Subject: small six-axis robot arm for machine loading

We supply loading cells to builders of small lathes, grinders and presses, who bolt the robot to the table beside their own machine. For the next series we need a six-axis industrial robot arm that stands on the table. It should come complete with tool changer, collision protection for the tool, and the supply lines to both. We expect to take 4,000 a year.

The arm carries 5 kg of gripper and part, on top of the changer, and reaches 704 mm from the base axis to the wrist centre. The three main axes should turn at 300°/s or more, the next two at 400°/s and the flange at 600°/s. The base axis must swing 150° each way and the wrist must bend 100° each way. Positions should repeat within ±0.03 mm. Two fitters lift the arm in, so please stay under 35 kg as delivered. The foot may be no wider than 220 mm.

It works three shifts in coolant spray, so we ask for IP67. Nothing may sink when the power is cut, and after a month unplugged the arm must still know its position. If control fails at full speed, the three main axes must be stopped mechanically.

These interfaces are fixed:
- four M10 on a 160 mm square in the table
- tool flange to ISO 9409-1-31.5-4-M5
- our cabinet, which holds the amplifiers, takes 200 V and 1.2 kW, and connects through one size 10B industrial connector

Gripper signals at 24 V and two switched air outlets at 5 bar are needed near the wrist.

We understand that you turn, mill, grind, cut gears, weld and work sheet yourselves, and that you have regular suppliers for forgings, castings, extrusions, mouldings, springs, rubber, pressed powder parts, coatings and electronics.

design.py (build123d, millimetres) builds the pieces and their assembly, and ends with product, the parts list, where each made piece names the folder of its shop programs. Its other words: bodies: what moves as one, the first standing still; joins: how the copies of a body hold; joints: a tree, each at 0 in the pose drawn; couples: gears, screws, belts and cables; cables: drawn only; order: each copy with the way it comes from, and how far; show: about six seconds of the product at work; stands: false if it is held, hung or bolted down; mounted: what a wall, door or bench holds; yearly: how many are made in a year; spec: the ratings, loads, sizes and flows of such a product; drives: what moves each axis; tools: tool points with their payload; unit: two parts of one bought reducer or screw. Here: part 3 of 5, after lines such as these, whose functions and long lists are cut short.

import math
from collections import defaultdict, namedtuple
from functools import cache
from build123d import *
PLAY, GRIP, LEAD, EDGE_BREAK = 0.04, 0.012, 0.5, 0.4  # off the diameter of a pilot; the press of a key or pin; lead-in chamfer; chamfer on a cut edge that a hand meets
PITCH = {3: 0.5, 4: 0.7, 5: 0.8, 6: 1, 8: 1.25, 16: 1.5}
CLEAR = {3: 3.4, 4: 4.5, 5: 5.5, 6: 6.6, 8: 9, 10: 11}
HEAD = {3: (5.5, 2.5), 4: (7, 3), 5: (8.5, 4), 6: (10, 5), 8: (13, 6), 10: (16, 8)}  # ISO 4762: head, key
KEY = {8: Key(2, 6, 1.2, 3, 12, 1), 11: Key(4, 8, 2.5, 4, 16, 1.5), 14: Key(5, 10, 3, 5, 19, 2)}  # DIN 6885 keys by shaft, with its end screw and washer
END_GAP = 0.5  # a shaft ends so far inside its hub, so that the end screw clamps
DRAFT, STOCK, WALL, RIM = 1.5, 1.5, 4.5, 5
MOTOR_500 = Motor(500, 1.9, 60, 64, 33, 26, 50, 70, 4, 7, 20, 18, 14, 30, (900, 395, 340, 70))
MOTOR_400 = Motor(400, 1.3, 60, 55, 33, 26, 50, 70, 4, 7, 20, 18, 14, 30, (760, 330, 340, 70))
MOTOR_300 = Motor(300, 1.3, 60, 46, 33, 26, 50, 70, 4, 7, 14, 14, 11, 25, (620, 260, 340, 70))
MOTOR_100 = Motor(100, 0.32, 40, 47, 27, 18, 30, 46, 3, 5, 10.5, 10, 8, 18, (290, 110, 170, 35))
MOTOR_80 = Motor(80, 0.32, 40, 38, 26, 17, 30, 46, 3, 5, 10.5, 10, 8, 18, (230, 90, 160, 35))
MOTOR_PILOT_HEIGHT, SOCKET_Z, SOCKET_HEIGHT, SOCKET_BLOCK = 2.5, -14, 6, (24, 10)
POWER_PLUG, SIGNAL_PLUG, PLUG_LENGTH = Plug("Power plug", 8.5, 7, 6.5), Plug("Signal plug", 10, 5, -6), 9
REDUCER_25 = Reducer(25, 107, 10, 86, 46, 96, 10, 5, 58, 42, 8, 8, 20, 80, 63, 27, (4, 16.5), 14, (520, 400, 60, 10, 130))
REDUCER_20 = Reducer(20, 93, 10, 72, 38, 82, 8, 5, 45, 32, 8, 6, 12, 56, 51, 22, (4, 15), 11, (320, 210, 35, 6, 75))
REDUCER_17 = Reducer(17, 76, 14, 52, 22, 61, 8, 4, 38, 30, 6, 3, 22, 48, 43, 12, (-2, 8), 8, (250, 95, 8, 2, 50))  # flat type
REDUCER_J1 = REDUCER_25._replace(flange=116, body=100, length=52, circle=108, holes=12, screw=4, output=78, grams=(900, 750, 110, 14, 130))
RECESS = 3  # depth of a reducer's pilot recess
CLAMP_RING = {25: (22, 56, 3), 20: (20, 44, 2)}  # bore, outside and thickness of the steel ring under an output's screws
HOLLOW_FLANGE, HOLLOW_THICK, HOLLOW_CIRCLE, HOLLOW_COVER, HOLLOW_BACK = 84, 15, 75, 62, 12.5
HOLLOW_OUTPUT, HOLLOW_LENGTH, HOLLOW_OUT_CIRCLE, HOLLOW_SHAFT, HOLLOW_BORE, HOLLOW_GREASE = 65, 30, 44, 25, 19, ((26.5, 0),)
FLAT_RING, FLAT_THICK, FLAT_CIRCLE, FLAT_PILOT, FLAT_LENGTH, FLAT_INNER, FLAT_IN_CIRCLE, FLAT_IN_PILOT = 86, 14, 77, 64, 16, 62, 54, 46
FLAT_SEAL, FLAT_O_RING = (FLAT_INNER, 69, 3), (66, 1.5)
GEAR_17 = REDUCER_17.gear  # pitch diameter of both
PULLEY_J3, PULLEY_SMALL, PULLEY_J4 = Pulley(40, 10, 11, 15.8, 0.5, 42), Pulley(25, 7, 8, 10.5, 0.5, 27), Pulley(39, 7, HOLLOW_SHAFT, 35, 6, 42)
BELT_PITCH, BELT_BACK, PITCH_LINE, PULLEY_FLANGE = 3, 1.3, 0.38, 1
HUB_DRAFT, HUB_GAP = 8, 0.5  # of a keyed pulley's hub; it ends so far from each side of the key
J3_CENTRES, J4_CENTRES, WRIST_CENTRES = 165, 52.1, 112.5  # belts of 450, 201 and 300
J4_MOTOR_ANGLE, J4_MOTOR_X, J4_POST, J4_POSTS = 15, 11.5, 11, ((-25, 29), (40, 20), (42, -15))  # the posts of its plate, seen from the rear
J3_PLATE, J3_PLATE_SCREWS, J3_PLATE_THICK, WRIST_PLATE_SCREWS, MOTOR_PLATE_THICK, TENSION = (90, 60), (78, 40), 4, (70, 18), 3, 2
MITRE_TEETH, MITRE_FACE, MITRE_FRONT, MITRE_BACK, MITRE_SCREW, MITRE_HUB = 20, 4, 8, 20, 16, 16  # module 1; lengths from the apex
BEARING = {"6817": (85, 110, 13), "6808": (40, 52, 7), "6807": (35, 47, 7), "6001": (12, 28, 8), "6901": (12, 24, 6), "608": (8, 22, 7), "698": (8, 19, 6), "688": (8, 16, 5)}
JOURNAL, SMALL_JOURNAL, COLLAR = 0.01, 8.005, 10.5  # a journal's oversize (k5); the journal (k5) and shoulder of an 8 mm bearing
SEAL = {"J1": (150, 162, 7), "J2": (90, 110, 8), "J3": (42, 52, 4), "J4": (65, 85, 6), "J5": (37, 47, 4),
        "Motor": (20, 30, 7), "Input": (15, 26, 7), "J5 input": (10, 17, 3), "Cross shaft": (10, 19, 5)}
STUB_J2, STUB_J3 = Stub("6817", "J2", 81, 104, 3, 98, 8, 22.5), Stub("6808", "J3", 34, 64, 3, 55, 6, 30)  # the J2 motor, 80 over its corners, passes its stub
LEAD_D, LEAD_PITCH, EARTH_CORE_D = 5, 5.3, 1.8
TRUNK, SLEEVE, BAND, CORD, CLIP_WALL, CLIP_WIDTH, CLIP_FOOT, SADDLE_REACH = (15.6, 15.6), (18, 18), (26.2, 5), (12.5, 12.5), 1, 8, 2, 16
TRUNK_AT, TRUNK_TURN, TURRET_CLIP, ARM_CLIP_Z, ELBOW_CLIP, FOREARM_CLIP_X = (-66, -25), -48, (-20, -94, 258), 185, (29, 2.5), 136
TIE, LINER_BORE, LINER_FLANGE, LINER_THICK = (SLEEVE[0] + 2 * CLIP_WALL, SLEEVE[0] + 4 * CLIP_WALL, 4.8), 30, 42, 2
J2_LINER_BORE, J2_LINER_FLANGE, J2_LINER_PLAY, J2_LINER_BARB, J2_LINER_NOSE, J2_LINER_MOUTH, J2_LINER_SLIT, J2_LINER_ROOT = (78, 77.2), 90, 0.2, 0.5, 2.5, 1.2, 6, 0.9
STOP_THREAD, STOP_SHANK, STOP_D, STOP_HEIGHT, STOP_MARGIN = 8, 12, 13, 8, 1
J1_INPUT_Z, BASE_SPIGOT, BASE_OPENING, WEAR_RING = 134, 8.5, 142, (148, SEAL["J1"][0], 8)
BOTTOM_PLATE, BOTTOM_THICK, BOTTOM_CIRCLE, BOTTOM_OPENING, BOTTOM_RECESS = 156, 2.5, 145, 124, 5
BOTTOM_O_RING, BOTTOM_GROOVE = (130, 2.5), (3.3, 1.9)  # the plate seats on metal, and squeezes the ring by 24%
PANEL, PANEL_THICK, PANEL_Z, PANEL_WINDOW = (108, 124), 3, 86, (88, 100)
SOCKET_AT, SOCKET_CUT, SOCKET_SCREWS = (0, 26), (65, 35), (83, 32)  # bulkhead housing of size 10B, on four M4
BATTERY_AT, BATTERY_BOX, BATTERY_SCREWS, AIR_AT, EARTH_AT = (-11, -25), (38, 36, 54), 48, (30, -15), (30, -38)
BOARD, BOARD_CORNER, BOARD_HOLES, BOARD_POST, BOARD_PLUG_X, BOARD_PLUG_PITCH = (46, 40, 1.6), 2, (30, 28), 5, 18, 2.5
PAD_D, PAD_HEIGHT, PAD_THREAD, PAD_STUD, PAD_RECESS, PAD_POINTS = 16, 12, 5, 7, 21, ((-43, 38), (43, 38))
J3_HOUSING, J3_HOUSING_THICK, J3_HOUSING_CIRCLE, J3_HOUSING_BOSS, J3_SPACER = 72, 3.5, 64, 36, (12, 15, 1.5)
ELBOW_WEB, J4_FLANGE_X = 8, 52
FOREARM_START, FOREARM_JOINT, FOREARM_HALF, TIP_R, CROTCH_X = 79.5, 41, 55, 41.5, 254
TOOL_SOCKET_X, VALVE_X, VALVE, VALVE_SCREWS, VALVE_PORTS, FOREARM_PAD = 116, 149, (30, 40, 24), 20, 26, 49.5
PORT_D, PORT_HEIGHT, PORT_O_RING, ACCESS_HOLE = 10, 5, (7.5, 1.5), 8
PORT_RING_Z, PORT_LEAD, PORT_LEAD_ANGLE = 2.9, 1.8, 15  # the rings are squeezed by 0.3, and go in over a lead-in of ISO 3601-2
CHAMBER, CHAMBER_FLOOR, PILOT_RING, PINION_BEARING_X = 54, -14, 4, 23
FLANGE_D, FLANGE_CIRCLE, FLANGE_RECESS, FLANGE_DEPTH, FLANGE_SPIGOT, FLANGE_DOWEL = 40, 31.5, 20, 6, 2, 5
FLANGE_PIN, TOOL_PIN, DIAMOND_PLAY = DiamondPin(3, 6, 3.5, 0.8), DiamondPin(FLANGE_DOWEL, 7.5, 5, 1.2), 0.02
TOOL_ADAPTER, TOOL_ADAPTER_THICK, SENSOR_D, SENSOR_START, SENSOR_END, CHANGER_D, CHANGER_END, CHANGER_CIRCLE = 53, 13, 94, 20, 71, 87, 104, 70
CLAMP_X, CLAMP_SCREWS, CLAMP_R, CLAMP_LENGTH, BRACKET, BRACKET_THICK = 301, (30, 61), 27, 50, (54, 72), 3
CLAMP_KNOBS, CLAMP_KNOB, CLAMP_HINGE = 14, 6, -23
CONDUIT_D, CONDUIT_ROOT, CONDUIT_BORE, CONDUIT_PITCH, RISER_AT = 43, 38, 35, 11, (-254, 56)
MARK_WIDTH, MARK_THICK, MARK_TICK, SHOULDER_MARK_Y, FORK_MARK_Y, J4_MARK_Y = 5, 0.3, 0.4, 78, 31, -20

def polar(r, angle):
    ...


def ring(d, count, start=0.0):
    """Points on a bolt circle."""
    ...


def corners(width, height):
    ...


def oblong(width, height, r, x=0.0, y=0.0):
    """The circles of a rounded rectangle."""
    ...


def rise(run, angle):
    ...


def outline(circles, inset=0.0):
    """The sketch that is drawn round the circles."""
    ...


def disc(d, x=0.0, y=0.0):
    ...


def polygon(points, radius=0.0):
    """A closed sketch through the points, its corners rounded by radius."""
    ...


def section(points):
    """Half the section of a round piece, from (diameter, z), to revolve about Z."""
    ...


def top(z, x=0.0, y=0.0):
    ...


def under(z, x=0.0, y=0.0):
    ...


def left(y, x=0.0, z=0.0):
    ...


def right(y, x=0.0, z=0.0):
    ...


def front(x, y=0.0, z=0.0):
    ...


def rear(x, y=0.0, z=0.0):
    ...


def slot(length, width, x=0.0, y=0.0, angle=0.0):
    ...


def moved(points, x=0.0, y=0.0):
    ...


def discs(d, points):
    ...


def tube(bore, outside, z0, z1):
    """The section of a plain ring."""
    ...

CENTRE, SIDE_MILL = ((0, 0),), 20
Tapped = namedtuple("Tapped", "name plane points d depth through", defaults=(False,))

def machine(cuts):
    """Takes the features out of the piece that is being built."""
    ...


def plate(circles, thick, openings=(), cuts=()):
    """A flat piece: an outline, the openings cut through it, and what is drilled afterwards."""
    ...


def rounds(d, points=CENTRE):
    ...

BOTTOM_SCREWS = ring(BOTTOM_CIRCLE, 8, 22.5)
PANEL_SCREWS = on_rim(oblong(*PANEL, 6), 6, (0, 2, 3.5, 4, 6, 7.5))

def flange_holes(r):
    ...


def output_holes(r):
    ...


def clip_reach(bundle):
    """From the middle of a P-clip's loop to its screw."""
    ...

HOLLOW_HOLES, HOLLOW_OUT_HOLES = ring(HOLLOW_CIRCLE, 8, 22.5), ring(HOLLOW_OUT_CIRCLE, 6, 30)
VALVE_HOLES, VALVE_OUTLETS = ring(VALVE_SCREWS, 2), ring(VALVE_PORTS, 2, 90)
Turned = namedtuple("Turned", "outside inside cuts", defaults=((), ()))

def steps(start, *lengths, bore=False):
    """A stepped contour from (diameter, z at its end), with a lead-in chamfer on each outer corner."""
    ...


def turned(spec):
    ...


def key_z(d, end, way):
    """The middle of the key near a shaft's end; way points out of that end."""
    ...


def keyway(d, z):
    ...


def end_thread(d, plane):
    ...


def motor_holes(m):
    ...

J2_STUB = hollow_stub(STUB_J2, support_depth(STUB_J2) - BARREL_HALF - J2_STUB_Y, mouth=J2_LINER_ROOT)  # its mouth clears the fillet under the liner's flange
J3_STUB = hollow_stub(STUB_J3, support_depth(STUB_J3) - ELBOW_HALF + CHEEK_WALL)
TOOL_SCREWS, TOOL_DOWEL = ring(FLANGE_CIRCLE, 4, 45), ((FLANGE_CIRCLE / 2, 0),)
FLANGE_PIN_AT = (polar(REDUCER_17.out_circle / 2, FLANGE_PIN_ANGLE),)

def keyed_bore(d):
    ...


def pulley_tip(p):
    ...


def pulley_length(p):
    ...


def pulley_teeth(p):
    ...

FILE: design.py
SET_SCREW_PLANES = [Plane((*polar(PULLEY_J4.hub / 2, a), PULLEY_J4.hub_length / 2), (0, 0, 1), (*polar(1, a), 0)) for a in (0, 90)]


def keyed_hub(p):
    """The low hub of a keyed pulley is formed by the punch's face: it has draft, and is open where the keyway runs out"""
    lean, half = rise(p.hub_length, HUB_DRAFT), KEY[p.bore].width / 2 + HUB_GAP
    with BuildPart() as part:
        revolve(section([(0, 0), (p.hub, 0), (p.hub + 2 * lean, p.hub_length), (0, p.hub_length)]))
        extrude(front(0) * polygon([(-half - lean, 0), (half + lean, 0), (half, p.hub_length), (-half, p.hub_length)]), p.hub, mode=Mode.SUBTRACT)
    return part.part


def pulley(p):
    with BuildPart() as part:
        if p is PULLEY_J4:
            extrude(disc(p.hub), p.hub_length)
        else:
            add(keyed_hub(p))
        extrude(top(p.hub_length) * disc(p.flange), PULLEY_FLANGE)
        extrude(top(p.hub_length + PULLEY_FLANGE) * pulley_teeth(p), p.width)
        extrude(keyed_bore(p.bore), pulley_length(p), mode=Mode.SUBTRACT)
        if p is PULLEY_J4:
            machine([Tapped("set screw", plane, CENTRE, 3, 6, True) for plane in SET_SCREW_PLANES])
    return part.part


def make_j3_pulley():
    return pulley(PULLEY_J3)


def make_small_pulley():
    return pulley(PULLEY_SMALL)


def make_j4_pulley():
    return pulley(PULLEY_J4)


TUBE_FLANGE, TUBE_THICK, TUBE_LENGTH, TUBE_COLLAR, TUBE_D, TUBE_BORE = 28, 1.3, 60.5, 7.9, (18.2, 16.8), (16.1, 14.4)
TUBE_ROOT, TUBE_GATE_FLAT = 0.6, 13  # the fillets at its flange; from its axis to the flat that keeps the gate's vestige off the reducer


def make_cable_tube():
    """It lines the hollow shaft of J4, and its collar the hole in the forearm."""
    with BuildPart() as part:
        revolve(section([(TUBE_BORE[0], -TUBE_COLLAR), (TUBE_D[0] - 0.4, -TUBE_COLLAR), (TUBE_D[0], 0), (TUBE_FLANGE, 0), (TUBE_FLANGE, TUBE_THICK), (TUBE_D[0], TUBE_THICK),
                         (TUBE_D[1], TUBE_LENGTH), (TUBE_BORE[1], TUBE_LENGTH)]))
        fillet(part.edges().filter_by(GeomType.CIRCLE).filter_by(lambda edge: abs(2 * edge.radius - TUBE_D[0]) < 0.001), TUBE_ROOT)
        split(bisect_by=front(TUBE_GATE_FLAT), keep=Keep.BOTTOM)
    return part.part


J2_LINER_GRIP = STUB_J2.thick - J2_STUB.outside[0][1] + J2_LINER_PLAY  # from its flange to its barb


def j2_liner_ring():
    d, end = STUB_J2.bore - J2_LINER_PLAY, -J2_LINER_GRIP - J2_LINER_NOSE
    barb = STUB_J2.bore + 2 * J2_LINER_BARB
    with BuildPart() as part:
        with BuildSketch(Plane.XZ) as sketch:
            add(polygon([(across / 2, z) for across, z in ((J2_LINER_BORE[0], end), (d, end), (barb, -J2_LINER_GRIP - 0.5), (barb, -J2_LINER_GRIP), (d, -J2_LINER_GRIP), (d, 0),
                                                           (J2_LINER_FLANGE, 0), (J2_LINER_FLANGE, LINER_THICK), (J2_LINER_BORE[1], LINER_THICK))]))
            fillet(sketch.vertices().sort_by(Axis.X)[:2], J2_LINER_MOUTH)
            fillet(sketch.vertices().sort_by_distance((d / 2, 0))[0], J2_LINER_ROOT)
        revolve()
    return part.part


def make_j2_liner():
    """It snaps into the J2 stub and rounds both its mouths. The slit lets it close, and slip off the leads when the motor is changed"""
    with BuildPart() as part:
        add(j2_liner_ring())
        slit = polygon([(0, 0), (STUB_J2.bore, -J2_LINER_SLIT), (STUB_J2.bore, J2_LINER_SLIT)])
        extrude(under(LINER_THICK + 1) * slit, 2 * J2_LINER_GRIP, taper=-0.6, mode=Mode.SUBTRACT)
    return part.part


Plate = namedtuple("Plate", "circles thick openings cuts", defaults=((),))


def motor_plate(m, circles, thick, screw, screws, angle, openings=(), cuts=()):
    """It takes a motor's pilot and screws, and slides on its own screws to tension the belt"""
    slots = [slot(CLEAR[screw] + TENSION, CLEAR[screw], x, y, angle) for x, y in screws]
    return Plate(circles, thick, [*rounds(m.pilot + 0.3), *slots, *openings], [Tapped("motor threads", top(thick), motor_holes(m), m.screw, thick, True), *cuts])


def on_j4_plate(points):
    """Points round the J4 axis, seen from the rear, as they lie on its motor plate."""
    return moved([tuple(Vector(-u, v).rotate(Axis.Z, J4_MOTOR_ANGLE))[:2] for u, v in points], 0, J4_CENTRES)


J3_MOTOR_PLATE = motor_plate(MOTOR_300, oblong(*J3_PLATE, 12), J3_PLATE_THICK, 4, corners(*J3_PLATE_SCREWS), 90)
J4_MOTOR_PLATE = motor_plate(MOTOR_100, (*((x, y, 6.5) for x, y in on_j4_plate(J4_POSTS)), (-16, -16, 4.5), (16, -16, 4.5)), MOTOR_PLATE_THICK, 4, on_j4_plate(J4_POSTS), 90,
                             rounds(36, on_j4_plate(CENTRE)), [Tapped("clip thread", top(MOTOR_PLATE_THICK), on_j4_plate(moved([ELBOW_CLIP], clip_reach(CORD))), 4, MOTOR_PLATE_THICK, True)])
WRIST_MOTOR_PLATE = motor_plate(MOTOR_80, tuple((x, y, 5) for x, y in ((35.5, 9), (16, 15), (-16, 15), (-35.5, 9), (-35.5, -9), (-16, -15), (16, -15), (35.5, -9))),
                                MOTOR_PLATE_THICK, 3, corners(*WRIST_PLATE_SCREWS), 0)
BOTTOM_LID = Plate(rounds(BOTTOM_PLATE)[0], BOTTOM_THICK, rounds(CLEAR[4], BOTTOM_SCREWS))
SOCKET_POINTS, BATTERY_POINTS = moved(corners(*SOCKET_SCREWS), *SOCKET_AT), moved(ring(BATTERY_SCREWS, 2), *BATTERY_AT)
CONNECTOR_PLATE = Plate(oblong(*PANEL, 6), PANEL_THICK,
                        [oblong(*SOCKET_CUT, 2, *SOCKET_AT), oblong(BATTERY_BOX[0] + 1, BATTERY_BOX[1] + 1, 3, *BATTERY_AT), *rounds(CLEAR[4], PANEL_SCREWS)],
                        [Tapped("connector", top(PANEL_THICK), SOCKET_POINTS, 4, PANEL_THICK, True), Tapped("battery box", top(PANEL_THICK), BATTERY_POINTS, 3, PANEL_THICK, True),
                         Tapped("air inlet", top(PANEL_THICK), (AIR_AT,), 6, PANEL_THICK, True), Tapped("earth screw", top(PANEL_THICK), (EARTH_AT,), 4, PANEL_THICK, True)])
CONDUIT_BRACKET = Plate(oblong(*BRACKET, 3), BRACKET_THICK, rounds(CLEAR[4], corners(*CLAMP_SCREWS)))
LARGE_GUIDE = Plate(rounds(PULLEY_J3.flange)[0], KEY[11].thick, rounds(CLEAR[4]))  # end washers that guide the belts
SMALL_GUIDE = Plate(rounds(PULLEY_SMALL.flange)[0], KEY[8].thick, rounds(CLEAR[3]))


def clamp_ring(r):
    """It spreads the preload of an output's screws over the aluminium hub"""
    bore, outside, thick = CLAMP_RING[r.size]
    return Plate(rounds(outside)[0], thick, rounds(bore) + rounds(CLEAR[r.out_screw], output_holes(r)))


def make_large_clamp_ring():
    return plate(*clamp_ring(REDUCER_25))


def make_small_clamp_ring():
    return plate(*clamp_ring(REDUCER_20))


def make_j3_motor_plate():
    return plate(*J3_MOTOR_PLATE)


def make_j4_motor_plate():
    return plate(*J4_MOTOR_PLATE)


def make_wrist_motor_plate():
    return plate(*WRIST_MOTOR_PLATE)


def make_bottom_plate():
    return plate(*BOTTOM_LID)


def make_connector_plate():
    return plate(*CONNECTOR_PLATE)


def make_conduit_bracket():
    return plate(*CONDUIT_BRACKET)


def make_large_belt_guide():
    return plate(*LARGE_GUIDE)


def make_small_belt_guide():
    return plate(*SMALL_GUIDE)

def make_backup_board():
    return plate(oblong(*BOARD[:2], BOARD_CORNER), BOARD[2], rounds(3.2, corners(*BOARD_HOLES)))


# ---------------------------------------------------------------- standard parts

def ring_part(points):
    with BuildPart() as part:
        revolve(section(points))
    return part.part


def socketed(points, key, z, depth):
    with BuildPart() as part:
        revolve(section(points))
        with BuildSketch(top(z)):
            RegularPolygon(key / 2, 6, major_radius=False)
        extrude(amount=-depth, mode=Mode.SUBTRACT)
    return part.part


def shank(d, length):
    return [(0, -length), (0.76 * d, -length), (d, 0.12 * d - length), (d, 0)]


def make_screw(d, length):
    head, key = HEAD[d]
    return socketed([*shank(d, length), (head, 0), (head, 0.9 * d), (0.9 * head, d), (0, d)], key, d, 0.55 * d)


def make_button_screw(d, length):
    return socketed([*shank(d, length), (1.9 * d, 0), (1.9 * d, 0.08 * d), (1.72 * d, 0.22 * d), (0.85 * d, 0.55 * d), (0, 0.55 * d)], d / 2 + 0.5, 0.55 * d, 0.35 * d)


def make_set_screw(d, length):
    return socketed([*shank(d, length), (0, 0)], d / 2, 0, 0.4 * length)


def make_washer(bore, outside, length):
    return ring_part([(bore, 0), (outside, 0), (outside, length), (bore, length)])


def make_dowel(d, length):
    return turned(Turned(steps(0, (d, length))))


def make_diamond_pin(pin):
    """Its round shank is pressed in below z = 0, and its head bears on two lands, toward +y and -y."""
    d = pin.d - DIAMOND_PLAY
    tip = math.sqrt(d ** 2 - pin.land ** 2) / 2 + rise(pin.land / 2, 60)
    with BuildPart() as part:
        revolve(section([(0, 0), (d, 0), (d, pin.head - 2 * LEAD), (d - 2 * LEAD, pin.head), (0, pin.head)]))
        extrude(polygon([(rise(tip, 30), 0), (0, tip), (-rise(tip, 30), 0), (0, -tip)]), pin.head, mode=Mode.INTERSECT)
        revolve(section([*shank(pin.d + GRIP, pin.shank), (0, 0)]))
    return part.part


def hexagon(across):
    with BuildSketch() as sketch:
        RegularPolygon(across / 2, 6, major_radius=False)
    return sketch.sketch


def make_nut():
    with BuildPart() as part:
        extrude(hexagon(10), 5.2)
        extrude(disc(6), 5.2, mode=Mode.SUBTRACT)
    return part.part


def make_key(d):
    """It lies as in a shaft along Z, on the side of +x."""
    with BuildPart() as part:
        extrude(keyway(d, 0).plane.offset(-KEY[d].sunk) * outline(slot(KEY[d].length, KEY[d].width)), KEY[d].width)
    return part.part


def make_bearing_ring(name, outer):
    bore, outside, width = BEARING[name]
    race = bore + 0.32 * (outside - bore)
    return make_washer(race + 0.2, outside, width) if outer else make_washer(bore, race, width)


def make_lip_seal(bore, outside, width):
    """Drawn free: its lip lies inside the shaft that it presses on, and its rubber jacket is 0.25 over the seat."""
    deep = outside - bore
    return ring_part([(outside + 0.25, 0), (outside + 0.25, width), (bore + 0.2 * deep, width), (bore - 0.1 * deep, 0.42 * width), (bore - 0.1 * deep, 0.25 * width), (bore + 0.3 * deep, 0.25 * width),
                      (bore + 0.45 * deep, 0.72 * width), (bore + 0.75 * deep, 0.72 * width), (bore + 0.75 * deep, 0)])


def make_wear_ring():
    """The track of the J1 lip seal; its chamfer leads the lip on."""
    bore, outside, width = WEAR_RING
    return ring_part([(bore, 0), (outside, 0), (outside, width - 1.5), (outside - 1, width), (bore, width)])


def make_o_ring(bore, cord):
    with BuildPart() as part:
        Torus((bore + cord) / 2, cord / 2)
    return part.part


def make_belt(driver, driven, centres):
    """The belt's back, on the pulleys' tips; its teeth are left off"""
    circles = ((0, 0, pulley_tip(driven) / 2), (centres, 0, pulley_tip(driver) / 2))
    with BuildPart() as part:
        extrude(outline(circles, -BELT_BACK), driven.width - 1)
        extrude(outline(circles), driven.width - 1, mode=Mode.SUBTRACT)
    return part.part


def make_mitre_gear():
    """A stock gear with its apex at the origin; straight flanks"""
    pitch = MITRE_TEETH / 2
    inner = 1 - MITRE_FACE / math.hypot(pitch, pitch)
    on_cone = lambda high, side, f: Vector(pitch + polar(high, 45)[0], side, pitch - polar(high, 45)[1]) * f
    with BuildPart() as part:
        rim = [(2 * p.X, p.Z) for p in (on_cone(-1.6, 0, inner), on_cone(1, 0, inner), on_cone(1, 0, 1), on_cone(-2.5, 0, 1))]
        revolve(section([(0, MITRE_FRONT), (rim[0][0], MITRE_FRONT), *rim[1:], (MITRE_HUB, rim[-1][1]), (MITRE_HUB, MITRE_BACK - 0.5), (COLLAR, MITRE_BACK - 0.5), (COLLAR, MITRE_BACK), (0, MITRE_BACK)]))
        flanks = ((-1.25, 0.48), (0, 0.86), (1.3, 1.62), (1.3, -1.62), (0, -0.86), (-1.25, -0.48))
        gap = loft([Face(Wire.make_polygon([on_cone(high, side, f) for high, side in flanks])) for f in (inner - 0.05, 1.05)], ruled=True, mode=Mode.PRIVATE)
        add([Rot(0, 0, 360 * (k + 0.25) / MITRE_TEETH) * gap for k in range(MITRE_TEETH)], mode=Mode.SUBTRACT)
        extrude(keyed_bore(8), MITRE_BACK, mode=Mode.SUBTRACT)
        extrude(front(0, 0, MITRE_SCREW) * disc(3), MITRE_HUB, mode=Mode.SUBTRACT)
    return part.part


# ---------------------------------------------------------------- servo motors

def rotor_d(m):
    return m.frame / 2


def brake_d(m):
    return m.frame - 4


def encoder_d(m):
    return m.frame / 2 + 15


def plug_face(plug, oversize=0.0):
    """One corner is cut off, as a key."""
    x, y = plug.wide / 2 - 0.5 + oversize, plug.thick / 2 - 0.5 + oversize
    return polygon([(x, -y), (x, y - 1), (x - 1, y), (-x, y), (-x, -y)])


def socket_face(m):
    """The mouths of a motor's sockets. The two motors that lie deep in the upper arm have them on the encoder, next to a cover."""
    end, r = -m.stator - m.brake - m.encoder, encoder_d(m) / 2 + 4
    if m is MOTOR_500:
        return Plane((r, -SOCKET_HEIGHT / 2, end + m.encoder / 2), (0, 0, -1), (0, -1, 0))
    if m is MOTOR_300:
        return Plane((r, 0, end + 2), (0, 1, 0), (0, 0, -1))
    return Plane((m.frame / 2 + 4, 0, SOCKET_Z), (0, -1, 0), (0, 0, -1))


def sockets(m):
    """Adds them to the part of the motor that is being built."""
    extrude(socket_face(m) * outline(oblong(*SOCKET_BLOCK, 0.8)), -SOCKET_HEIGHT)
    for plug in (POWER_PLUG, SIGNAL_PLUG):
        extrude(socket_face(m) * Pos(plug.at, 0) * plug_face(plug), 1 - SOCKET_HEIGHT, mode=Mode.SUBTRACT)


def make_motor_stator(m):
    """Frame, flange and winding."""
    with BuildPart() as part:
        extrude(polygon(corners(m.frame, m.frame)), -m.stator)
        extrude(disc(m.frame * 4 / 3), -m.stator, mode=Mode.INTERSECT)
        for a in range(45, 360, 90):
            extrude(top(-m.flange) * outline(((*polar(m.circle / 2, a), m.screw + 0.5), (*polar(m.circle / 2 + 12, a), m.screw + 7))), -m.stator, mode=Mode.SUBTRACT)
        extrude(discs(CLEAR[m.screw], motor_holes(m)), -m.flange, mode=Mode.SUBTRACT)
        extrude(disc(m.pilot - PLAY), MOTOR_PILOT_HEIGHT)
        if m not in (MOTOR_500, MOTOR_300):
            sockets(m)
        extrude(top(-m.flange) * disc(rotor_d(m) + 1), m.flange + 4 - m.stator, mode=Mode.SUBTRACT)
        extrude(disc(m.collar + 0.1), m.stator, both=True, mode=Mode.SUBTRACT)
    return part.part


def make_motor_rotor(m):
    """Shaft, magnets, brake disc and code disc."""
    brake, code = -m.stator - 4, -m.stator - m.brake - 6
    with BuildPart() as part:
        revolve(section([(0, m.end), (m.shaft - 0.6, m.end), (m.shaft - 0.02, m.end - 0.3), (m.shaft - 0.02, m.shoulder), (m.collar, m.shoulder), (m.collar, code), (0, code)]))
        extrude(top(-m.flange - 0.2) * disc(rotor_d(m)), m.flange + 4.4 - m.stator)
        extrude(top(brake) * disc(m.frame - 14), 2)
        extrude(top(code) * disc(rotor_d(m)), 1)
        machine([keyway(m.shaft, key_z(m.shaft, m.end, 1)), end_thread(m.shaft, top(m.end))])
    return part.part


def make_motor_brake(m):
    z, d = -m.stator, brake_d(m)
    return ring_part([(d - 8, z), (d, z), (d, z - m.brake), (m.collar + 1, z - m.brake), (m.collar + 1, z - 4.3), (d - 8, z - 4.3)])


def make_motor_encoder(m):
    z, d = -m.stator - m.brake, encoder_d(m)
    with BuildPart() as part:
        revolve(section([(d - 4, z), (d, z), (d, z - m.encoder + 2), (d - 4, z - m.encoder), (0, z - m.encoder), (0, z - 8), (d - 4, z - 8)]))
        if m in (MOTOR_500, MOTOR_300):
            sockets(m)
    return part.part


def make_plug(plug):
    with BuildPart() as part:
        extrude(outline(oblong(plug.wide, plug.thick, 1)), PLUG_LENGTH)
        extrude(plug_face(plug, GRIP), 1.5 - SOCKET_HEIGHT)
    return part.part


# ---------------------------------------------------------------- strain-wave reducers; their teeth are left off

def raceway(r):
    """Pitch diameter, z and half the diagonal of the crossed rollers."""
    block = r.length - r.cup
    return (r.output + r.body) / 2 - block / 4, r.cup + 0.28 * block, 0.2 * block


def vee(d, z, size, way):
    return [(d + way * 0.1, z - size), (d + way * (2 * size + 0.1), z), (d + way * 0.1, z + size)]


def output_seal(r):
    """Its sizes, and the z of its seat."""
    z = r.cup + 0.62 * (r.length - r.cup)
    return (r.output, r.body - 8, r.length - 1 - z), z


def reducer_o_ring(r):
    return r.pilot + 3, 1.5


def o_ring_groove(bore, cord):
    return tube(bore - 0.5, bore + 2 * cord + 0.8, 0, 0.8 * cord)


def make_circular_spline(r):
    """The unit's housing, with the rigid ring and the bearing's outer race."""
    (d, z, size), (seal, seat), step = raceway(r), output_seal(r), r.cup + (0.4 if r is REDUCER_17 else -1)
    recess, teeth, bevel = PILOT_RING / 2 if r is REDUCER_17 else RECESS, r.cam[1] - 1, 3.5 if r is REDUCER_17 else 0.5
    with BuildPart() as part:
        revolve(section([(r.pilot, 0), (r.flange, 0), (r.flange, r.thick - bevel), (r.flange - 2 * bevel, r.thick), (r.body - PLAY, r.thick), (r.body - PLAY, r.length - 1.5), (r.body - 1, r.length - 1),
                         (seal[1], r.length - 1), (seal[1], seat), (d + 0.1, seat), *vee(d, z, size, 1)[::-1], (d + 0.1, step), (r.gear + 3, step), (r.gear + 3, teeth),
                         (r.gear + 0.2, teeth), (r.gear + 0.2, recess), (r.pilot, recess)]))
        revolve(o_ring_groove(*reducer_o_ring(r)), mode=Mode.SUBTRACT)
        extrude(discs(r.screw if r is REDUCER_20 else CLEAR[r.screw], flange_holes(r)), r.thick, mode=Mode.SUBTRACT)
    return part.part


def output_threads(r):
    """Their top and bottom."""
    return r.length, r.length - max(1.875 * r.out_screw, 7)


def make_flexspline(r):
    """The flexible cup with the output flange, which is the bearing's inner race."""
    (d, z, size), seat, mouth = raceway(r), output_seal(r)[1] - 0.3, max(r.cam[0], 2.5)
    high, low = output_threads(r)
    with BuildPart() as part:
        revolve(section([(r.gear - 1.6, mouth), (r.gear, mouth), (r.gear, r.cup), (d - 0.1, r.cup), *vee(d, z, size, -1), (d - 0.1, seat), (r.output, seat), (r.output, r.length), (0, r.length),
                         (0, r.cup), (r.gear - 1.6, r.cup)]))
        extrude(top(r.length) * disc(r.centre), -FLANGE_SPIGOT if r is REDUCER_17 else r.cup - r.length, mode=Mode.SUBTRACT)
        extrude(top(high) * discs(r.out_screw, output_holes(r)), low - high, mode=Mode.SUBTRACT)
        if r is REDUCER_17:
            extrude(top(high) * discs(FLANGE_PIN.d, FLANGE_PIN_AT), -FLANGE_PIN.head - END_GAP, mode=Mode.SUBTRACT)
    return part.part


def make_crossed_rollers(d, z, size):
    """The set of rollers as one ring"""
    return ring_part([*vee(d, z, size, 1), (d + 0.1 - 2 * size, z)])


def make_wave_generator(gear, cam, shaft, hub=0.0):
    """The cam with its thin bearing, drawn round"""
    with BuildPart() as part:
        extrude(top(cam[0]) * disc(COLLAR), cam[1] - cam[0])
        extrude(top(cam[1] - hub) * disc(gear - 1.8), max(cam[0], 2.5) - cam[1] + hub)
        extrude(top(cam[0]) * keyed_bore(shaft), cam[1] - cam[0], mode=Mode.SUBTRACT)
        if gear > GEAR_17:
            revolve(tube(shaft + 12, gear - 16, cam[0] + 3, cam[1]), mode=Mode.SUBTRACT)
            chamfer(part.faces().sort_by(Axis.Z)[0].inner_wires()[0].edges(), LEAD)  # it leads the shaft and its key in
    return part.part


HOLLOW_RACE, FLAT_RACE = (58, 10, 3.5), (FLAT_INNER + 0.1, 7.5, 3)
J4_BELT_X = J4_MOTOR_X + MOTOR_100.shoulder + PULLEY_SMALL.hub_length + PULLEY_FLANGE


def make_hollow_housing():
    """J4: flange, rear cover, the bearing's outer race and the hat-shaped flexspline."""
    d = HOLLOW_RACE[0] + 0.1
    with BuildPart() as part:
        revolve(section([(HOLLOW_SHAFT + 0.1, -HOLLOW_BACK), (HOLLOW_COVER - 1, -HOLLOW_BACK), (HOLLOW_COVER - PLAY, 0.5 - HOLLOW_BACK), (HOLLOW_COVER - PLAY, 0), (HOLLOW_FLANGE, 0),
                         (HOLLOW_FLANGE, HOLLOW_THICK), (d, HOLLOW_THICK), *vee(*HOLLOW_RACE, 1)[::-1], (d, 3), (GEAR_17, 3), (GEAR_17, 18), (GEAR_17 - 1.6, 18), (GEAR_17 - 1.6, -4), (HOLLOW_SHAFT + 0.1, -4)]))
        extrude(discs(CLEAR[4], HOLLOW_HOLES), HOLLOW_THICK, mode=Mode.SUBTRACT)
        extrude(top(-HOLLOW_BACK) * discs(4, HOLLOW_GREASE), 7, mode=Mode.SUBTRACT)  # grease inlet
        extrude(top(-HOLLOW_BACK) * discs(2.5, HOLLOW_GREASE), HOLLOW_BACK + 3, mode=Mode.SUBTRACT)
    return part.part


def make_hollow_output():
    """J4: the rigid ring with the output flange."""
    d, floor = HOLLOW_RACE[0] - 0.1, HOLLOW_LENGTH - TUBE_THICK - 0.2
    with BuildPart() as part:
        revolve(section([(GEAR_17 + 0.2, 4), (d, 4), *vee(*HOLLOW_RACE, -1), (d, HOLLOW_THICK + 0.5), (HOLLOW_OUTPUT - PLAY, HOLLOW_THICK + 0.5), (HOLLOW_OUTPUT - PLAY, HOLLOW_LENGTH - 0.5),
                         (HOLLOW_OUTPUT - 1, HOLLOW_LENGTH), (TUBE_FLANGE + 0.3, HOLLOW_LENGTH), (TUBE_FLANGE + 0.3, floor), (HOLLOW_BORE, floor),
                         (HOLLOW_BORE, 26), (HOLLOW_SHAFT + 0.1, 26), (HOLLOW_SHAFT + 0.1, 18.5), (GEAR_17 + 0.2, 18.5)]))
        extrude(top(HOLLOW_LENGTH) * discs(4, HOLLOW_OUT_HOLES), -10, mode=Mode.SUBTRACT)
    return part.part


def make_hollow_generator():
    """J4: the wave generator on its hollow shaft."""
    end = J4_BELT_X - J4_FLANGE_X
    return ring_part([(HOLLOW_BORE, end), (HOLLOW_SHAFT, end), (HOLLOW_SHAFT, 11), (GEAR_17 - 1.8, 11), (GEAR_17 - 1.8, 18), (HOLLOW_SHAFT, 18), (HOLLOW_SHAFT, 25.5), (HOLLOW_BORE, 25.5)])


def make_flat_ring():
    """J5: the bearing's outer ring, which shows beside the wrist body, with the flexspline."""
    d, seat = FLAT_RACE[0] + 0.1, FLAT_THICK - FLAT_SEAL[2]
    with BuildPart() as part:
        revolve(section([(FLAT_PILOT, 0), (FLAT_RING, 0), (FLAT_RING, FLAT_THICK - 0.5), (FLAT_RING - 1, FLAT_THICK), (FLAT_SEAL[1], FLAT_THICK), (FLAT_SEAL[1], seat), (d, seat),
                         *vee(*FLAT_RACE, 1)[::-1], (d, 3.2), (GEAR_17, 3.2), (GEAR_17, 13.5), (GEAR_17 - 1.6, 13.5), (GEAR_17 - 1.6, 2.4), (FLAT_PILOT, 2.4)]))
        revolve(o_ring_groove(*FLAT_O_RING), mode=Mode.SUBTRACT)
        with Locations(top(FLAT_THICK)), Locations(*ring(FLAT_CIRCLE, 8, 22.5)):
            CounterBoreHole(CLEAR[3] / 2, 3, 3.5)
    return part.part


def make_flat_spline():
    """J5: the rigid ring, which is the bearing's inner race."""
    with BuildPart() as part:
        revolve(section([(GEAR_17 + 0.2, 4), (FLAT_INNER, 4), *vee(*FLAT_RACE, -1), (FLAT_INNER, FLAT_LENGTH), (FLAT_IN_PILOT, FLAT_LENGTH), (FLAT_IN_PILOT, FLAT_THICK), (GEAR_17 + 0.2, FLAT_THICK)]))
        extrude(top(FLAT_LENGTH) * discs(3, ring(FLAT_IN_CIRCLE, 8)), -6.5, mode=Mode.SUBTRACT)
    return part.part


# ---------------------------------------------------------------- bought fittings

def make_robot_connector():
    with BuildPart() as part:
        extrude(outline(oblong(SOCKET_SCREWS[0] + 10, SOCKET_SCREWS[1] + 11, 4)), 4)
        extrude(outline(oblong(SOCKET_CUT[0] + 8, 42, 5)), 26)
        extrude(outline(oblong(SOCKET_CUT[0] - 1, SOCKET_CUT[1] - 1, 3)), -14)
        extrude(top(26) * outline(oblong(SOCKET_CUT[0], 34, 3)), -12, mode=Mode.SUBTRACT)
        extrude(top(14) * polygon([(27, -13), (27, 8), (22, 13), (-27, 13), (-27, -13)]), 10)
        extrude(discs(CLEAR[4], corners(*SOCKET_SCREWS)), 4, mode=Mode.SUBTRACT)
    return part.part


def make_battery_box():
    wide, high, deep = BATTERY_BOX
    with BuildPart() as part:
        extrude(outline(oblong(BATTERY_SCREWS + 8, high + 6, 4)), 4)
        extrude(outline(oblong(wide, high, 3)), 10)
        extrude(outline(oblong(wide, high, 3)), -deep)
        extrude(top(-deep) * discs(6.5, corners(*BOARD_HOLES)), -BOARD_POST)
        extrude(top(-deep - BOARD_POST) * discs(3, corners(*BOARD_HOLES)), 8, mode=Mode.SUBTRACT)
        extrude(discs(CLEAR[3], ring(BATTERY_SCREWS, 2)), 4, mode=Mode.SUBTRACT)
    return part.part


def make_fitting(thread, length, across, height, bore):
    """A screw-in air fitting or panel socket"""
    with BuildPart() as part:
        extrude(hexagon(across), height / 2)
        extrude(disc(across - 2), height)
        extrude(disc(thread), -length)
        extrude(top(height) * disc(bore), -height - (length if thread < 8 else 0), mode=Mode.SUBTRACT)
    return part.part


LUG_THICK, LUG_LENGTH, TOOTHED_WASHER = 0.8, 14, (4.3, 8, 0.5)


def make_earth_lug():
    with BuildPart() as part:
        extrude(outline(((0, 0, 4), (0, LUG_LENGTH - 4, 2))), LUG_THICK)
        extrude(right(LUG_LENGTH, 0, 2.1) * disc(4), 6)
        extrude(disc(TOOTHED_WASHER[0]), LUG_THICK, mode=Mode.SUBTRACT)
    return part.part


def loop_outline(bundle, wall):
    wide, high = bundle
    return outline(slot(wide, high) if wide > high else ((0, 0, high / 2),), -wall)


def make_p_clip(bundle):
    """Its foot lies on z = 0, toward -x, and the bundle runs along y"""
    across = right(0, 0, bundle[1] / 2 + CLIP_WALL)
    with BuildPart() as part:
        extrude(across * loop_outline(bundle, CLIP_WALL), CLIP_WIDTH / 2, both=True)
        extrude(outline(oblong(clip_reach(bundle) + 3, CLIP_WIDTH - 0.4, 1, -(clip_reach(bundle) + 5) / 2)), CLIP_FOOT)
        extrude(across * loop_outline(bundle, 0), CLIP_WIDTH, both=True, mode=Mode.SUBTRACT)
        extrude(disc(CLEAR[4], -clip_reach(bundle)), CLIP_FOOT, mode=Mode.SUBTRACT)
    return part.part


def make_saddle():
    """The sleeved trunk is laid in from the side, square to the foot, and tied"""
    with BuildPart() as part:
        extrude(disc(TIE[0], CLIP_WALL), CLIP_WIDTH)
        extrude(outline(slot(SADDLE_REACH + CLIP_WIDTH, CLIP_WIDTH, SADDLE_REACH / 2)), CLIP_FOOT)
        split(bisect_by=front(0))
        extrude(loop_outline(SLEEVE, 0), CLIP_WIDTH, mode=Mode.SUBTRACT)
        extrude(disc(CLEAR[4], SADDLE_REACH), CLIP_FOOT, mode=Mode.SUBTRACT)
    return part.part


def on_brake(m):
    """The radius of a lead that lies on a motor's brake."""
    return (brake_d(m) + LEAD_D) / 2


def lane_angle(lane):
    """Where a lane of the band lies on the J2 brake."""
    return 90 - math.degrees((lane - 0.5) * LEAD_PITCH / on_brake(MOTOR_500))


def make_strap(m, *bands):
    """A cable tie round a motor's brake and the bands of leads on it, each given by its angles; its head is left off"""
    circles = [circle for band in bands for circle in (*((*polar(on_brake(m), angle), LEAD_D / 2) for angle in band), (0, 0, brake_d(m) / 2))]
    with BuildPart() as part:
        extrude(outline(circles, -CLIP_WALL), TIE[2])
        extrude(outline(circles), TIE[2], mode=Mode.SUBTRACT)
    return part.part


def make_stub_liner():
    """Its rounded mouths keep the band off the steel"""
    end = J3_STUB.outside[0][1] - STUB_J3.thick - 1
    with BuildPart() as part:
        revolve(section([(LINER_BORE, end), (STUB_J3.bore - 0.6, end), (STUB_J3.bore + PLAY, end + 1), (STUB_J3.bore + PLAY, 0), (LINER_FLANGE, 0), (LINER_FLANGE, LINER_THICK), (LINER_BORE, LINER_THICK)]))
        fillet(part.edges().filter_by(GeomType.CIRCLE).group_by(SortBy.RADIUS)[0], 1.5)
    return part.part


def make_access_plug():
    """Drawn free, over the size of its hole"""
    return ring_part([(0, -WALL - 2), (ACCESS_HOLE - 1, -WALL - 2), (ACCESS_HOLE + 2, -WALL - 0.5), (ACCESS_HOLE + 1.2, -WALL), (ACCESS_HOLE + 1.2, 0), (ACCESS_HOLE + 3, 0), (ACCESS_HOLE + 2, 1), (0, 1)])


def make_tool_socket():
    with BuildPart() as part:
        add(make_fitting(16, 12, 19, 7, 12))
        extrude(under(-12) * plug_face(SIGNAL_PLUG), 1 - SOCKET_HEIGHT, mode=Mode.SUBTRACT)
    return part.part


def make_valve_block():
    """Its ports reach through the forearm's roof, so that the fittings seal on them in the open air"""
    d, root, low, high = PORT_D - 2 * PLAY, PORT_D - 1.6 * PORT_O_RING[1], PORT_RING_Z - 1, PORT_RING_Z + 1
    port = ring_part([(5, 0), (d, 0), (d, low), (root, low), (root, high), (d, high), (d, PORT_HEIGHT - LEAD), (d - 2 * LEAD, PORT_HEIGHT), (5, PORT_HEIGHT)])
    with BuildPart() as part:
        extrude(outline(oblong(*VALVE[:2], 2)), -11)
        for y in (-10, 10):
            extrude(outline(oblong(VALVE[0] - 2, 12, 1, 0, y)), -VALVE[2])
        extrude(discs(3, VALVE_HOLES), -7, mode=Mode.SUBTRACT)
        with Locations(*VALVE_OUTLETS, *CENTRE):
            add(port)
    return part.part


ELBOW_FITTING_HEIGHT, ELBOW_FITTING_REACH = 11, 17


def make_air_elbow(hose):
    """Its M5 stud points to -z, and the hose comes in from +x"""
    with BuildPart() as part:
        extrude(disc(5), -4)
        extrude(hexagon(8), 4)
        extrude(disc(7), ELBOW_FITTING_HEIGHT)
        extrude(front(-4, 0, ELBOW_FITTING_HEIGHT) * disc(hose + 4.5), ELBOW_FITTING_REACH + 4)
        extrude(front(-2, 0, ELBOW_FITTING_HEIGHT) * disc(hose), ELBOW_FITTING_REACH + 2, mode=Mode.SUBTRACT)
        extrude(top(-4) * disc(2.5), ELBOW_FITTING_HEIGHT + 4, mode=Mode.SUBTRACT)
    return part.part


def make_zero_mark(mark):
    """It lies on its seat round Z, with the tick toward +x."""
    foot, head = ((mark.r - rise(z, mark.lean), z) for z in (-MARK_WIDTH / 2, MARK_WIDTH / 2))
    across = Plane.XZ * polygon([foot, *moved((foot, head), MARK_THICK), head])
    with BuildPart() as part:
        if mark.r:
            angle = math.degrees(mark.length / mark.r)
            revolve(across.rotate(Axis.Z, -angle / 2), revolution_arc=angle)
        else:
            extrude(across, mark.length / 2, both=True)
        extrude(front(mark.r + MARK_THICK / 2) * polygon(corners(MARK_TICK, 2 * MARK_WIDTH)), MARK_THICK, mode=Mode.SUBTRACT)
    return part.part


def make_stop_buffer():
    return socketed([*shank(STOP_THREAD, STOP_SHANK), (STOP_D, 0), (STOP_D, STOP_HEIGHT - 0.5), (STOP_D - 1, STOP_HEIGHT), (0, STOP_HEIGHT)], 5, STOP_HEIGHT, 4)


def make_stop_pad():
    return ring_part([*shank(PAD_THREAD, PAD_STUD), (PAD_D, 0), (PAD_D, PAD_HEIGHT - 0.5), (PAD_D - 1, PAD_HEIGHT), (0, PAD_HEIGHT)])


def on_round(r, angle, z):
    """A plane on the side of the tool stack; its x points to the flange."""
    return Plane((*polar(r, angle), z), (0, 0, -1), (*polar(1, angle), 0))


SENSOR_PORT_Z, SENSOR_PLUG_R = 37, 62
SENSOR_AIR = (on_round(SENSOR_D / 2 - 1.5, -30, SENSOR_PORT_Z),)
CHANGER_AIR = tuple(on_round(CHANGER_D / 2 - 0.5, angle, CHANGER_END - 14) for angle in (-98, -82))  # lock and unlock
MODULE_FACE, MODULE, MODULE_SCREWS = on_round(CHANGER_D / 2 - 5, 87, SENSOR_END + 10), (12, 34, 3), ring(23, 2, 90)
CHANGER_VENTS = (on_round(CHANGER_D / 2, 16, SENSOR_END + 3), on_round(CHANGER_D / 2, 6, SENSOR_END + 8))


def air_ports(planes):
    """Takes M5 ports and their seal faces out of the piece that is being built."""
    for plane in planes:
        extrude(plane * disc(10), 2, mode=Mode.SUBTRACT)
        extrude(plane * disc(5), -5, mode=Mode.SUBTRACT)


def make_collision_sensor():
    """On the flange's axis; x is the robot's left."""
    with BuildPart() as part:
        revolve(section([(0, TOOL_ADAPTER_THICK - 2.5), (FLANGE_RECESS - PLAY, TOOL_ADAPTER_THICK - 2.5), (FLANGE_RECESS - PLAY, TOOL_ADAPTER_THICK), (46, TOOL_ADAPTER_THICK), (46, SENSOR_START - 2),
                         (SENSOR_D - 22, SENSOR_START - 2), (SENSOR_D - 2, SENSOR_START + 3), (SENSOR_D - 2, 51), (SENSOR_D - 4, 51.5), (SENSOR_D, 52), (SENSOR_D, SENSOR_END - 3),
                         (SENSOR_D - 2, SENSOR_END - 2), (CHANGER_D - 5, SENSOR_END - 2), (CHANGER_D - 5, SENSOR_END), (0, SENSOR_END)]))
        flat = Rot(0, 0, 45) * front(SENSOR_D / 2 - 3, 0, SENSOR_PORT_Z).location
        extrude(flat * polygon(corners(40, 27)), 5, mode=Mode.SUBTRACT)
        extrude(flat * disc(5), -4, mode=Mode.SUBTRACT)
        air_ports(SENSOR_AIR)
        extrude(front(40, 0, SENSOR_PORT_Z) * disc(22), 9)
        extrude(front(49, 0, SENSOR_PORT_Z) * disc(12), -8, mode=Mode.SUBTRACT)
        with Locations(top(SENSOR_END)), Locations(*TOOL_SCREWS):
            CounterBoreHole(CLEAR[5] / 2, 5, SENSOR_END - 23)
        extrude(discs(FLANGE_DOWEL, TOOL_DOWEL), SENSOR_START, mode=Mode.SUBTRACT)
        extrude(top(SENSOR_END) * discs(5, ring(CHANGER_CIRCLE, 6)), -12, mode=Mode.SUBTRACT)
        extrude(top(SENSOR_END) * disc(50), -3, mode=Mode.SUBTRACT)
    return part.part


def make_sensor_plug():
    """Angled; its lead leaves toward the flange."""
    with BuildPart() as part:
        extrude(front(42, 0, SENSOR_PORT_Z) * disc(12), 7)
        extrude(front(49, 0, SENSOR_PORT_Z) * disc(16), SENSOR_PLUG_R - 49 + 7)
        extrude(top(SENSOR_PORT_Z, SENSOR_PLUG_R) * disc(12), -26, taper=3)
    return part.part


def make_tool_changer():
    with BuildPart() as part:
        revolve(section([(0, SENSOR_END - 2.5), (50 - PLAY, SENSOR_END - 2.5), (50 - PLAY, SENSOR_END), (CHANGER_D - 2, SENSOR_END), (CHANGER_D, SENSOR_END + 1), (CHANGER_D, CHANGER_END - 1),
                         (CHANGER_D - 2, CHANGER_END), (50, CHANGER_END), (50, CHANGER_END - 14), (34, CHANGER_END - 14), (34, CHANGER_END - 3), (28, CHANGER_END), (0, CHANGER_END)]))
        extrude(MODULE_FACE * polygon(corners(MODULE[0] + 0.4, CHANGER_D)), 6, mode=Mode.SUBTRACT)
        extrude(MODULE_FACE * discs(3, MODULE_SCREWS), -7, mode=Mode.SUBTRACT)
        air_ports(CHANGER_AIR)
        for vent in CHANGER_VENTS:
            extrude(vent * disc(2.5), -3, mode=Mode.SUBTRACT)
        with Locations(top(CHANGER_END)), Locations(*ring(CHANGER_CIRCLE, 6)):
            CounterBoreHole(CLEAR[5] / 2, 5, 12)
    return part.part


def make_module_cover():
    return plate(oblong(*MODULE[:2], 1), MODULE[2], rounds(CLEAR[3], MODULE_SCREWS))


CONDUIT_Y, CONDUIT_SEAT = FOREARM_HALF + BRACKET_THICK + CLAMP_R + 1, CONDUIT_D + 0.2
CONDUIT_BARB = ((CONDUIT_SEAT, 7.6), (CONDUIT_D - 1.2, 7.6), (CONDUIT_SEAT, 10))  # it catches behind the first rib, counted from the conduit's end


def make_conduit_clamp():
    """In the forearm's frame: foot, ribbed ring with its hinge, and the star plate that grips the lines."""
    start, foot = CLAMP_X - CLAMP_LENGTH / 2, left(FOREARM_HALF + BRACKET_THICK, CLAMP_X)
    with BuildPart() as part:
        extrude(foot * outline(oblong(CLAMP_SCREWS[0] + 10, CLAMP_SCREWS[1] + 9, 4)), 5)
        extrude(foot * outline(oblong(CLAMP_SCREWS[0] + 8, 44, 4)), CLAMP_R)
        extrude(front(start, CONDUIT_Y) * disc(2 * CLAMP_R - 3), CLAMP_LENGTH + 12)
        for x in (0, 21, 44):
            extrude(front(start + x, CONDUIT_Y) * disc(2 * CLAMP_R + 1), 6)
        extrude(front(start + CLAMP_LENGTH + 6, CONDUIT_Y) * discs(CLAMP_KNOB, ring(2 * CLAMP_R - 2, CLAMP_KNOBS)), 6)
        hinge_pin = polar(CLAMP_R + 2, CLAMP_HINGE)
        extrude(front(CLAMP_X, CONDUIT_Y) * disc(9, *hinge_pin), CLAMP_LENGTH / 2 - 4, both=True)
        extrude(front(start, CONDUIT_Y) * disc(4, *hinge_pin), CLAMP_LENGTH, mode=Mode.SUBTRACT)
        extrude(front(start, CONDUIT_Y) * disc(CONDUIT_SEAT), CLAMP_LENGTH, mode=Mode.SUBTRACT)
        extrude(front(start, CONDUIT_Y) * disc(CONDUIT_BORE), CLAMP_LENGTH + 6, mode=Mode.SUBTRACT)
        add(rear(start + CLAMP_LENGTH, CONDUIT_Y) * ring_part([(CONDUIT_SEAT + 1, 7.6), *CONDUIT_BARB[1:], (CONDUIT_SEAT + 1, 10)]))
        extrude(front(start, CONDUIT_Y) * discs(8, ring(24, 4)), CLAMP_LENGTH + 12, mode=Mode.SUBTRACT)
        extrude(foot * discs(CLEAR[4], corners(*CLAMP_SCREWS)), 5, mode=Mode.SUBTRACT)
    return part.part


CONDUIT_RUN = ((CLAMP_X + 25, CONDUIT_Y, 0), (CLAMP_X - 42, CONDUIT_Y, 0), (100, 76, 61))
CONDUIT_RISER = ((*RISER_AT, 0), (*RISER_AT, 250), (-275, -22, 420))


def make_conduit(points, radius):
    with BuildPart() as part:
        with BuildLine() as path:
            FilletPolyline(*points, radius=radius)
        way = path.wire()
        with BuildSketch(Plane(way @ 0, z_dir=way % 0)):
            Circle(CONDUIT_ROOT / 2)
            Circle(CONDUIT_BORE / 2, mode=Mode.SUBTRACT)
        sweep(path=way)
        rib = ring_part([(CONDUIT_ROOT - 1.5, -4), (CONDUIT_D, -2.2), (CONDUIT_D, 2.2), (CONDUIT_ROOT - 1.5, 4)])
        add([Plane(way @ t, z_dir=way % t).location * rib for t in (s / way.length for s in range(5, int(way.length) - 4, CONDUIT_PITCH))])
    return part.part


def make_table_gland():
    return ring_part([(CONDUIT_SEAT, 0), (CONDUIT_D + 11, 0), (CONDUIT_D + 11, 3), (CONDUIT_D + 5, 4), (CONDUIT_D + 5, 10), *CONDUIT_BARB[::-1]])


# ---------------------------------------------------------------- the list of pieces

YELLOW, BLACK, STEEL, ALUMINIUM = "#f2c811 paint", "#17181d paint", "steel", "aluminium"
PIECES = {}


def made(material, finish, *names):
    for name in names:
        PIECES[name] = {"folder": name.lower().replace(" ", "_"), "material": material, "finish": finish}


def bought(name, what, finish, material, grams, threads=(), **words):
    PIECES[name] = {"bought": what, "finish": finish, "material": material, "grams": grams, **({"threads": list(threads)} if threads else {}), **words}


def threads(d, points, z0, z1, male=False):
    return [{"male": male, "d": d, "pitch": PITCH[d], "from": [x, y, z0], "to": [x, y, z1]} for x, y in points]


def side_threads(d, planes, depth, points=CENTRE):
    return [{"male": False, "d": d, "pitch": PITCH[d], "from": list(plane.from_local_coords((*p, 0))), "to": list(plane.from_local_coords((*p, -depth)))} for plane in planes for p in points]


made("aluminium A356", BLACK, "Base")
made("aluminium A356", YELLOW, "Turret", "Upper arm", "Elbow housing", "Forearm", "Wrist body")
made("aluminium A380", YELLOW, "Turret cover", "Arm cover", "Elbow lid", "Forearm cover", "Round cap")
made("rubber NBR", "black rubber", "Turret gasket", "Arm gasket", "Elbow gasket", "Forearm gasket", "Cap gasket", "Panel gasket")
made("aluminium 6061-T6", ALUMINIUM, "J1 adapter", "Motor adapter", "J3 input housing", "J5 input housing", "J6 pilot ring", "Conduit bracket")
made("aluminium 6061-T6", "#b8906f anodised aluminium", "Tool adapter")
made("steel C45", "blackened steel", "J2 stub", "J3 stub", "J5 stub", "Tool flange", "Large clamp ring", "Small clamp ring")
made("alloy steel 42CrMo4", STEEL, "J3 input shaft", "J5 input shaft", "Cross shaft", "Pinion shaft")
made("free-cutting steel 11SMnPb30", STEEL, "Centring pin")

made("sintered steel", STEEL, "J3 pulley", "Small pulley", "J4 pulley")
made("mild steel S235", "zinc steel", "J3 motor plate", "J4 motor plate", "Wrist motor plate", "Connector plate")
made("steel DC01", "zinc steel", "Bottom plate", "Large belt guide", "Small belt guide")
made("cast steel", "blackened steel", "Stop post")
made("acetal (POM)", "white plastic", "Cable tube", "Harness tray", "J2 liner")
made("FR4", "green plastic", "Backup board")

for m in (MOTOR_500, MOTOR_400, MOTOR_300, MOTOR_100, MOTOR_80):
    unit = f"AC servo motor 200 V {m.watts} W, frame {m.frame}, with 24 V spring brake of {m.holds} N m and absolute encoder"
    bought(f"Stator {m.watts} W", unit, "black paint", "steel", m.grams[0])
    bought(f"Rotor {m.watts} W", unit, STEEL, "steel", m.grams[1], threads(KEY[m.shaft].screw, CENTRE, m.end, m.end - end_thread(m.shaft, None).depth))
    bought(f"Brake {m.watts} W", unit, "blackened steel", "steel", m.grams[2])
    bought(f"Encoder {m.watts} W", unit, "red plastic", "PBT-GF30", m.grams[3])
for joint, r, ratio, more in (("J1", REDUCER_J1, 80, " for 250 N m of tilt"), ("J2", REDUCER_25, 100, ""), ("J3", REDUCER_20, 80, ""), ("J6", REDUCER_17, 50, ", flat cup, 11 N m rated and 23 peak")):
    unit = f"strain wave reducer, size {r.size}, {ratio}:1, with crossed roller bearing{more}"
    bought(f"{joint} circular spline", unit, "blackened steel", "steel", r.grams[0], threads(r.screw, flange_holes(r), 0, r.thick) * (r is REDUCER_20))
    bought(f"{joint} flexspline", unit, STEEL, "steel", r.grams[1], threads(r.out_screw, output_holes(r), *output_threads(r)))
    bought(f"{joint} crossed rollers", unit, STEEL, "steel", r.grams[2])
    bought(f"{joint} output seal", unit, "black rubber", "rubber NBR", r.grams[3])
    bought(f"{joint} wave generator", unit, STEEL, "steel", r.grams[4])
unit = "hollow-shaft strain wave reducer, size 17, 50:1, with crossed roller bearing"
bought("J4 flexspline", unit, "blackened steel", "steel", 400, threads(4, HOLLOW_GREASE, -HOLLOW_BACK, 7 - HOLLOW_BACK))
bought("J4 circular spline", unit, STEEL, "steel", 250, threads(4, HOLLOW_OUT_HOLES, HOLLOW_LENGTH, HOLLOW_LENGTH - 10))
bought("J4 crossed rollers", unit, STEEL, "steel", 30)
bought("J4 wave generator", unit, STEEL, "steel", 120)
unit = "flat strain wave reducer, size 17, 80:1, with crossed roller bearing"
bought("J5 flexspline", unit, "blackened steel", "steel", 260)
bought("J5 circular spline", unit, "blackened steel", "steel", 115, threads(3, ring(FLAT_IN_CIRCLE, 8), FLAT_LENGTH, FLAT_LENGTH - 6.5))
bought("J5 crossed rollers", unit, STEEL, "steel", 25)
bought("J5 output seal", unit, "black rubber", "rubber NBR", 2)
bought("J5 wave generator", unit, STEEL, "steel", 50)
for name, grams in (("6817", 270), ("6808", 33), ("6807", 29)):
    for ring_name, share in (("inner", 0.35), ("outer", 0.65)):
        bought(f"Bearing {name} {ring_name} ring", "ball bearing {}-2RS, {} x {} x {}".format(name, *BEARING[name]), STEEL, "bearing steel 100Cr6", round(grams * share))
for name in ("6001", "6901", "608", "698", "688"):
    PIECES[f"Bearing {name} inner ring"], PIECES[f"Bearing {name} outer ring"] = {"bought": f"BEARING {name}"}, {"bought": f"BEARING {name}"}
for name, size in SEAL.items():
    bought(f"{name} lip seal", "radial shaft seal {} x {} x {}".format(*size), "black rubber", "rubber NBR", round(size[1] * size[2] / 35))
bought("Wear ring", "seal wear sleeve {} x {} x {}, 50 HRC, plunge ground to Ra 0.4".format(*WEAR_RING), STEEL, "stainless steel 420", 29)
for r in (REDUCER_25, REDUCER_20, REDUCER_17):
    PIECES[f"O ring size {r.size}"] = {"bought": "ORING {}x{}".format(*reducer_o_ring(r)), "material": "rubber NBR"}
for name, size in (("J5 O ring", FLAT_O_RING), ("Port O ring", PORT_O_RING), ("Bottom O ring", BOTTOM_O_RING)):
    PIECES[name] = {"bought": "ORING {}x{}".format(*size), "material": "rubber NBR"}
for d, key in KEY.items():
    bought(f"Key {key.width}", f"parallel key DIN 6885 A {key.width} x {key.width} x {key.length}", STEEL, "steel C45", round(key.width ** 2 * key.length / 140, 1))
    bought(f"End washer {key.washer}", f"shaft end washer {CLEAR[key.screw]} x {key.washer} x {key.thick}", STEEL, "steel", round(key.washer ** 2 * key.thick / 180, 1))
PIECES["Dowel 12"] = {"bought": "ISO2338 12x16"}
for pin in (TOOL_PIN, FLANGE_PIN):
    bought(f"Dowel {pin.d}", f"diamond locating pin, hardened and ground, head {pin.d} x {pin.head}, press shank {pin.d} p6 x {pin.shank}", STEEL, "steel", round(pin.d ** 2 * (pin.shank + pin.head) / 185, 1))
bought("J3 belt", "timing belt HTD 450-3M-9", "black rubber", "rubber CR", 11)
bought("J4 belt", "timing belt HTD 201-3M-6", "black rubber", "rubber CR", 3)
bought("Wrist belt", "timing belt HTD 300-3M-6", "black rubber", "rubber CR", 5)
bought("Mitre gear", "hardened mitre gear, module 1, 20 teeth, bore 8 with keyway", STEEL, "steel", 14, [{"male": False, "d": 3, "pitch": 0.5, "from": [MITRE_HUB / 2, 0, MITRE_SCREW], "to": [4, 0, MITRE_SCREW]}])
for name, what in (("Trunk clamp", "open cable saddle 18"), ("Cord clamp", "P-clip 13"), ("Trunk clip", "P-clip 16"), ("Band clip", "flat cable clip 26 x 5")):
    bought(name, f"{what}, cushioned", "zinc steel", "steel", 5)
bought("Cable tie", "cable tie 4.8", "black plastic", "PA6", 0.5)
for joint, length in (("J2", 250), ("J4", 160)):
    bought(f"{joint} lead strap", f"heat-stabilised cable tie 4.8 x {length}", "black plastic", "PA6", 1)
bought("J3 spacer", "ground spacer ring {} x {} x {}".format(*J3_SPACER), STEEL, "steel", 0.7)
bought("Stub liner", "flanged polyamide bush 30 x 34", "white plastic", "PA6", 7)
bought("Access plug", f"blind sealing plug for a hole of {ACCESS_HOLE}", "black rubber", "rubber NBR", 0.5)
PIECES["Nut"] = {"bought": "ISO4032 M6"}
bought("Power plug", "keyed latching plug, 2 x 2 poles at 3 mm, 600 V 8 A", "black plastic", "PBT-GF30", 2)
bought("Signal plug", "keyed latching plug, 2 x 6 poles at 1.25 mm, 50 V 1 A", "black plastic", "PBT-GF30", 1)
bought("Robot connector", "heavy-duty bulkhead connector, size 10B, with its gasket, 20 power contacts of 250 V 10 A and 36 signal contacts", "grey paint", "aluminium A380", 230)
bought("Battery box", "sealed panel battery holder with gasket, lid and four AA alkaline cells, 6 V", "black plastic", "ABS", 135,
       threads(3, corners(*BOARD_HOLES), -BATTERY_BOX[2] - BOARD_POST, 8 - BATTERY_BOX[2] - BOARD_POST))
bought("Earth lug", "crimped ring terminal M4, 0.5 to 1.5 mm2", "tin", "copper", 1)
bought("Lock washer", "toothed lock washer DIN 6798 A 4.3", "zinc steel", "spring steel", 0.2)
bought("Air inlet", "push-in bulkhead air fitting M6", "chrome", "brass", 12, threads(6, CENTRE, 0, -14, True))
bought("Air outlet", "self-closing push-in air fitting M5 with seal ring", "chrome", "brass", 2.5, threads(5, CENTRE, 0, -4, True))
bought("Silencer", "flat sintered exhaust silencer M5", "brass", "brass", 2, threads(5, CENTRE, 0, -4, True))
for hose in (4, 6):
    bought(f"Air elbow {hose}", f"swivelling push-in elbow M5 with seal ring, for hose {hose}", "black plastic", "brass", 5, threads(5, CENTRE, 0, -4, True))
bought("Tool socket", "sealed 12-pole panel socket M16 x 1.5, 24 V 2 A", "chrome", "brass", 22, threads(16, CENTRE, 0, -12, True))
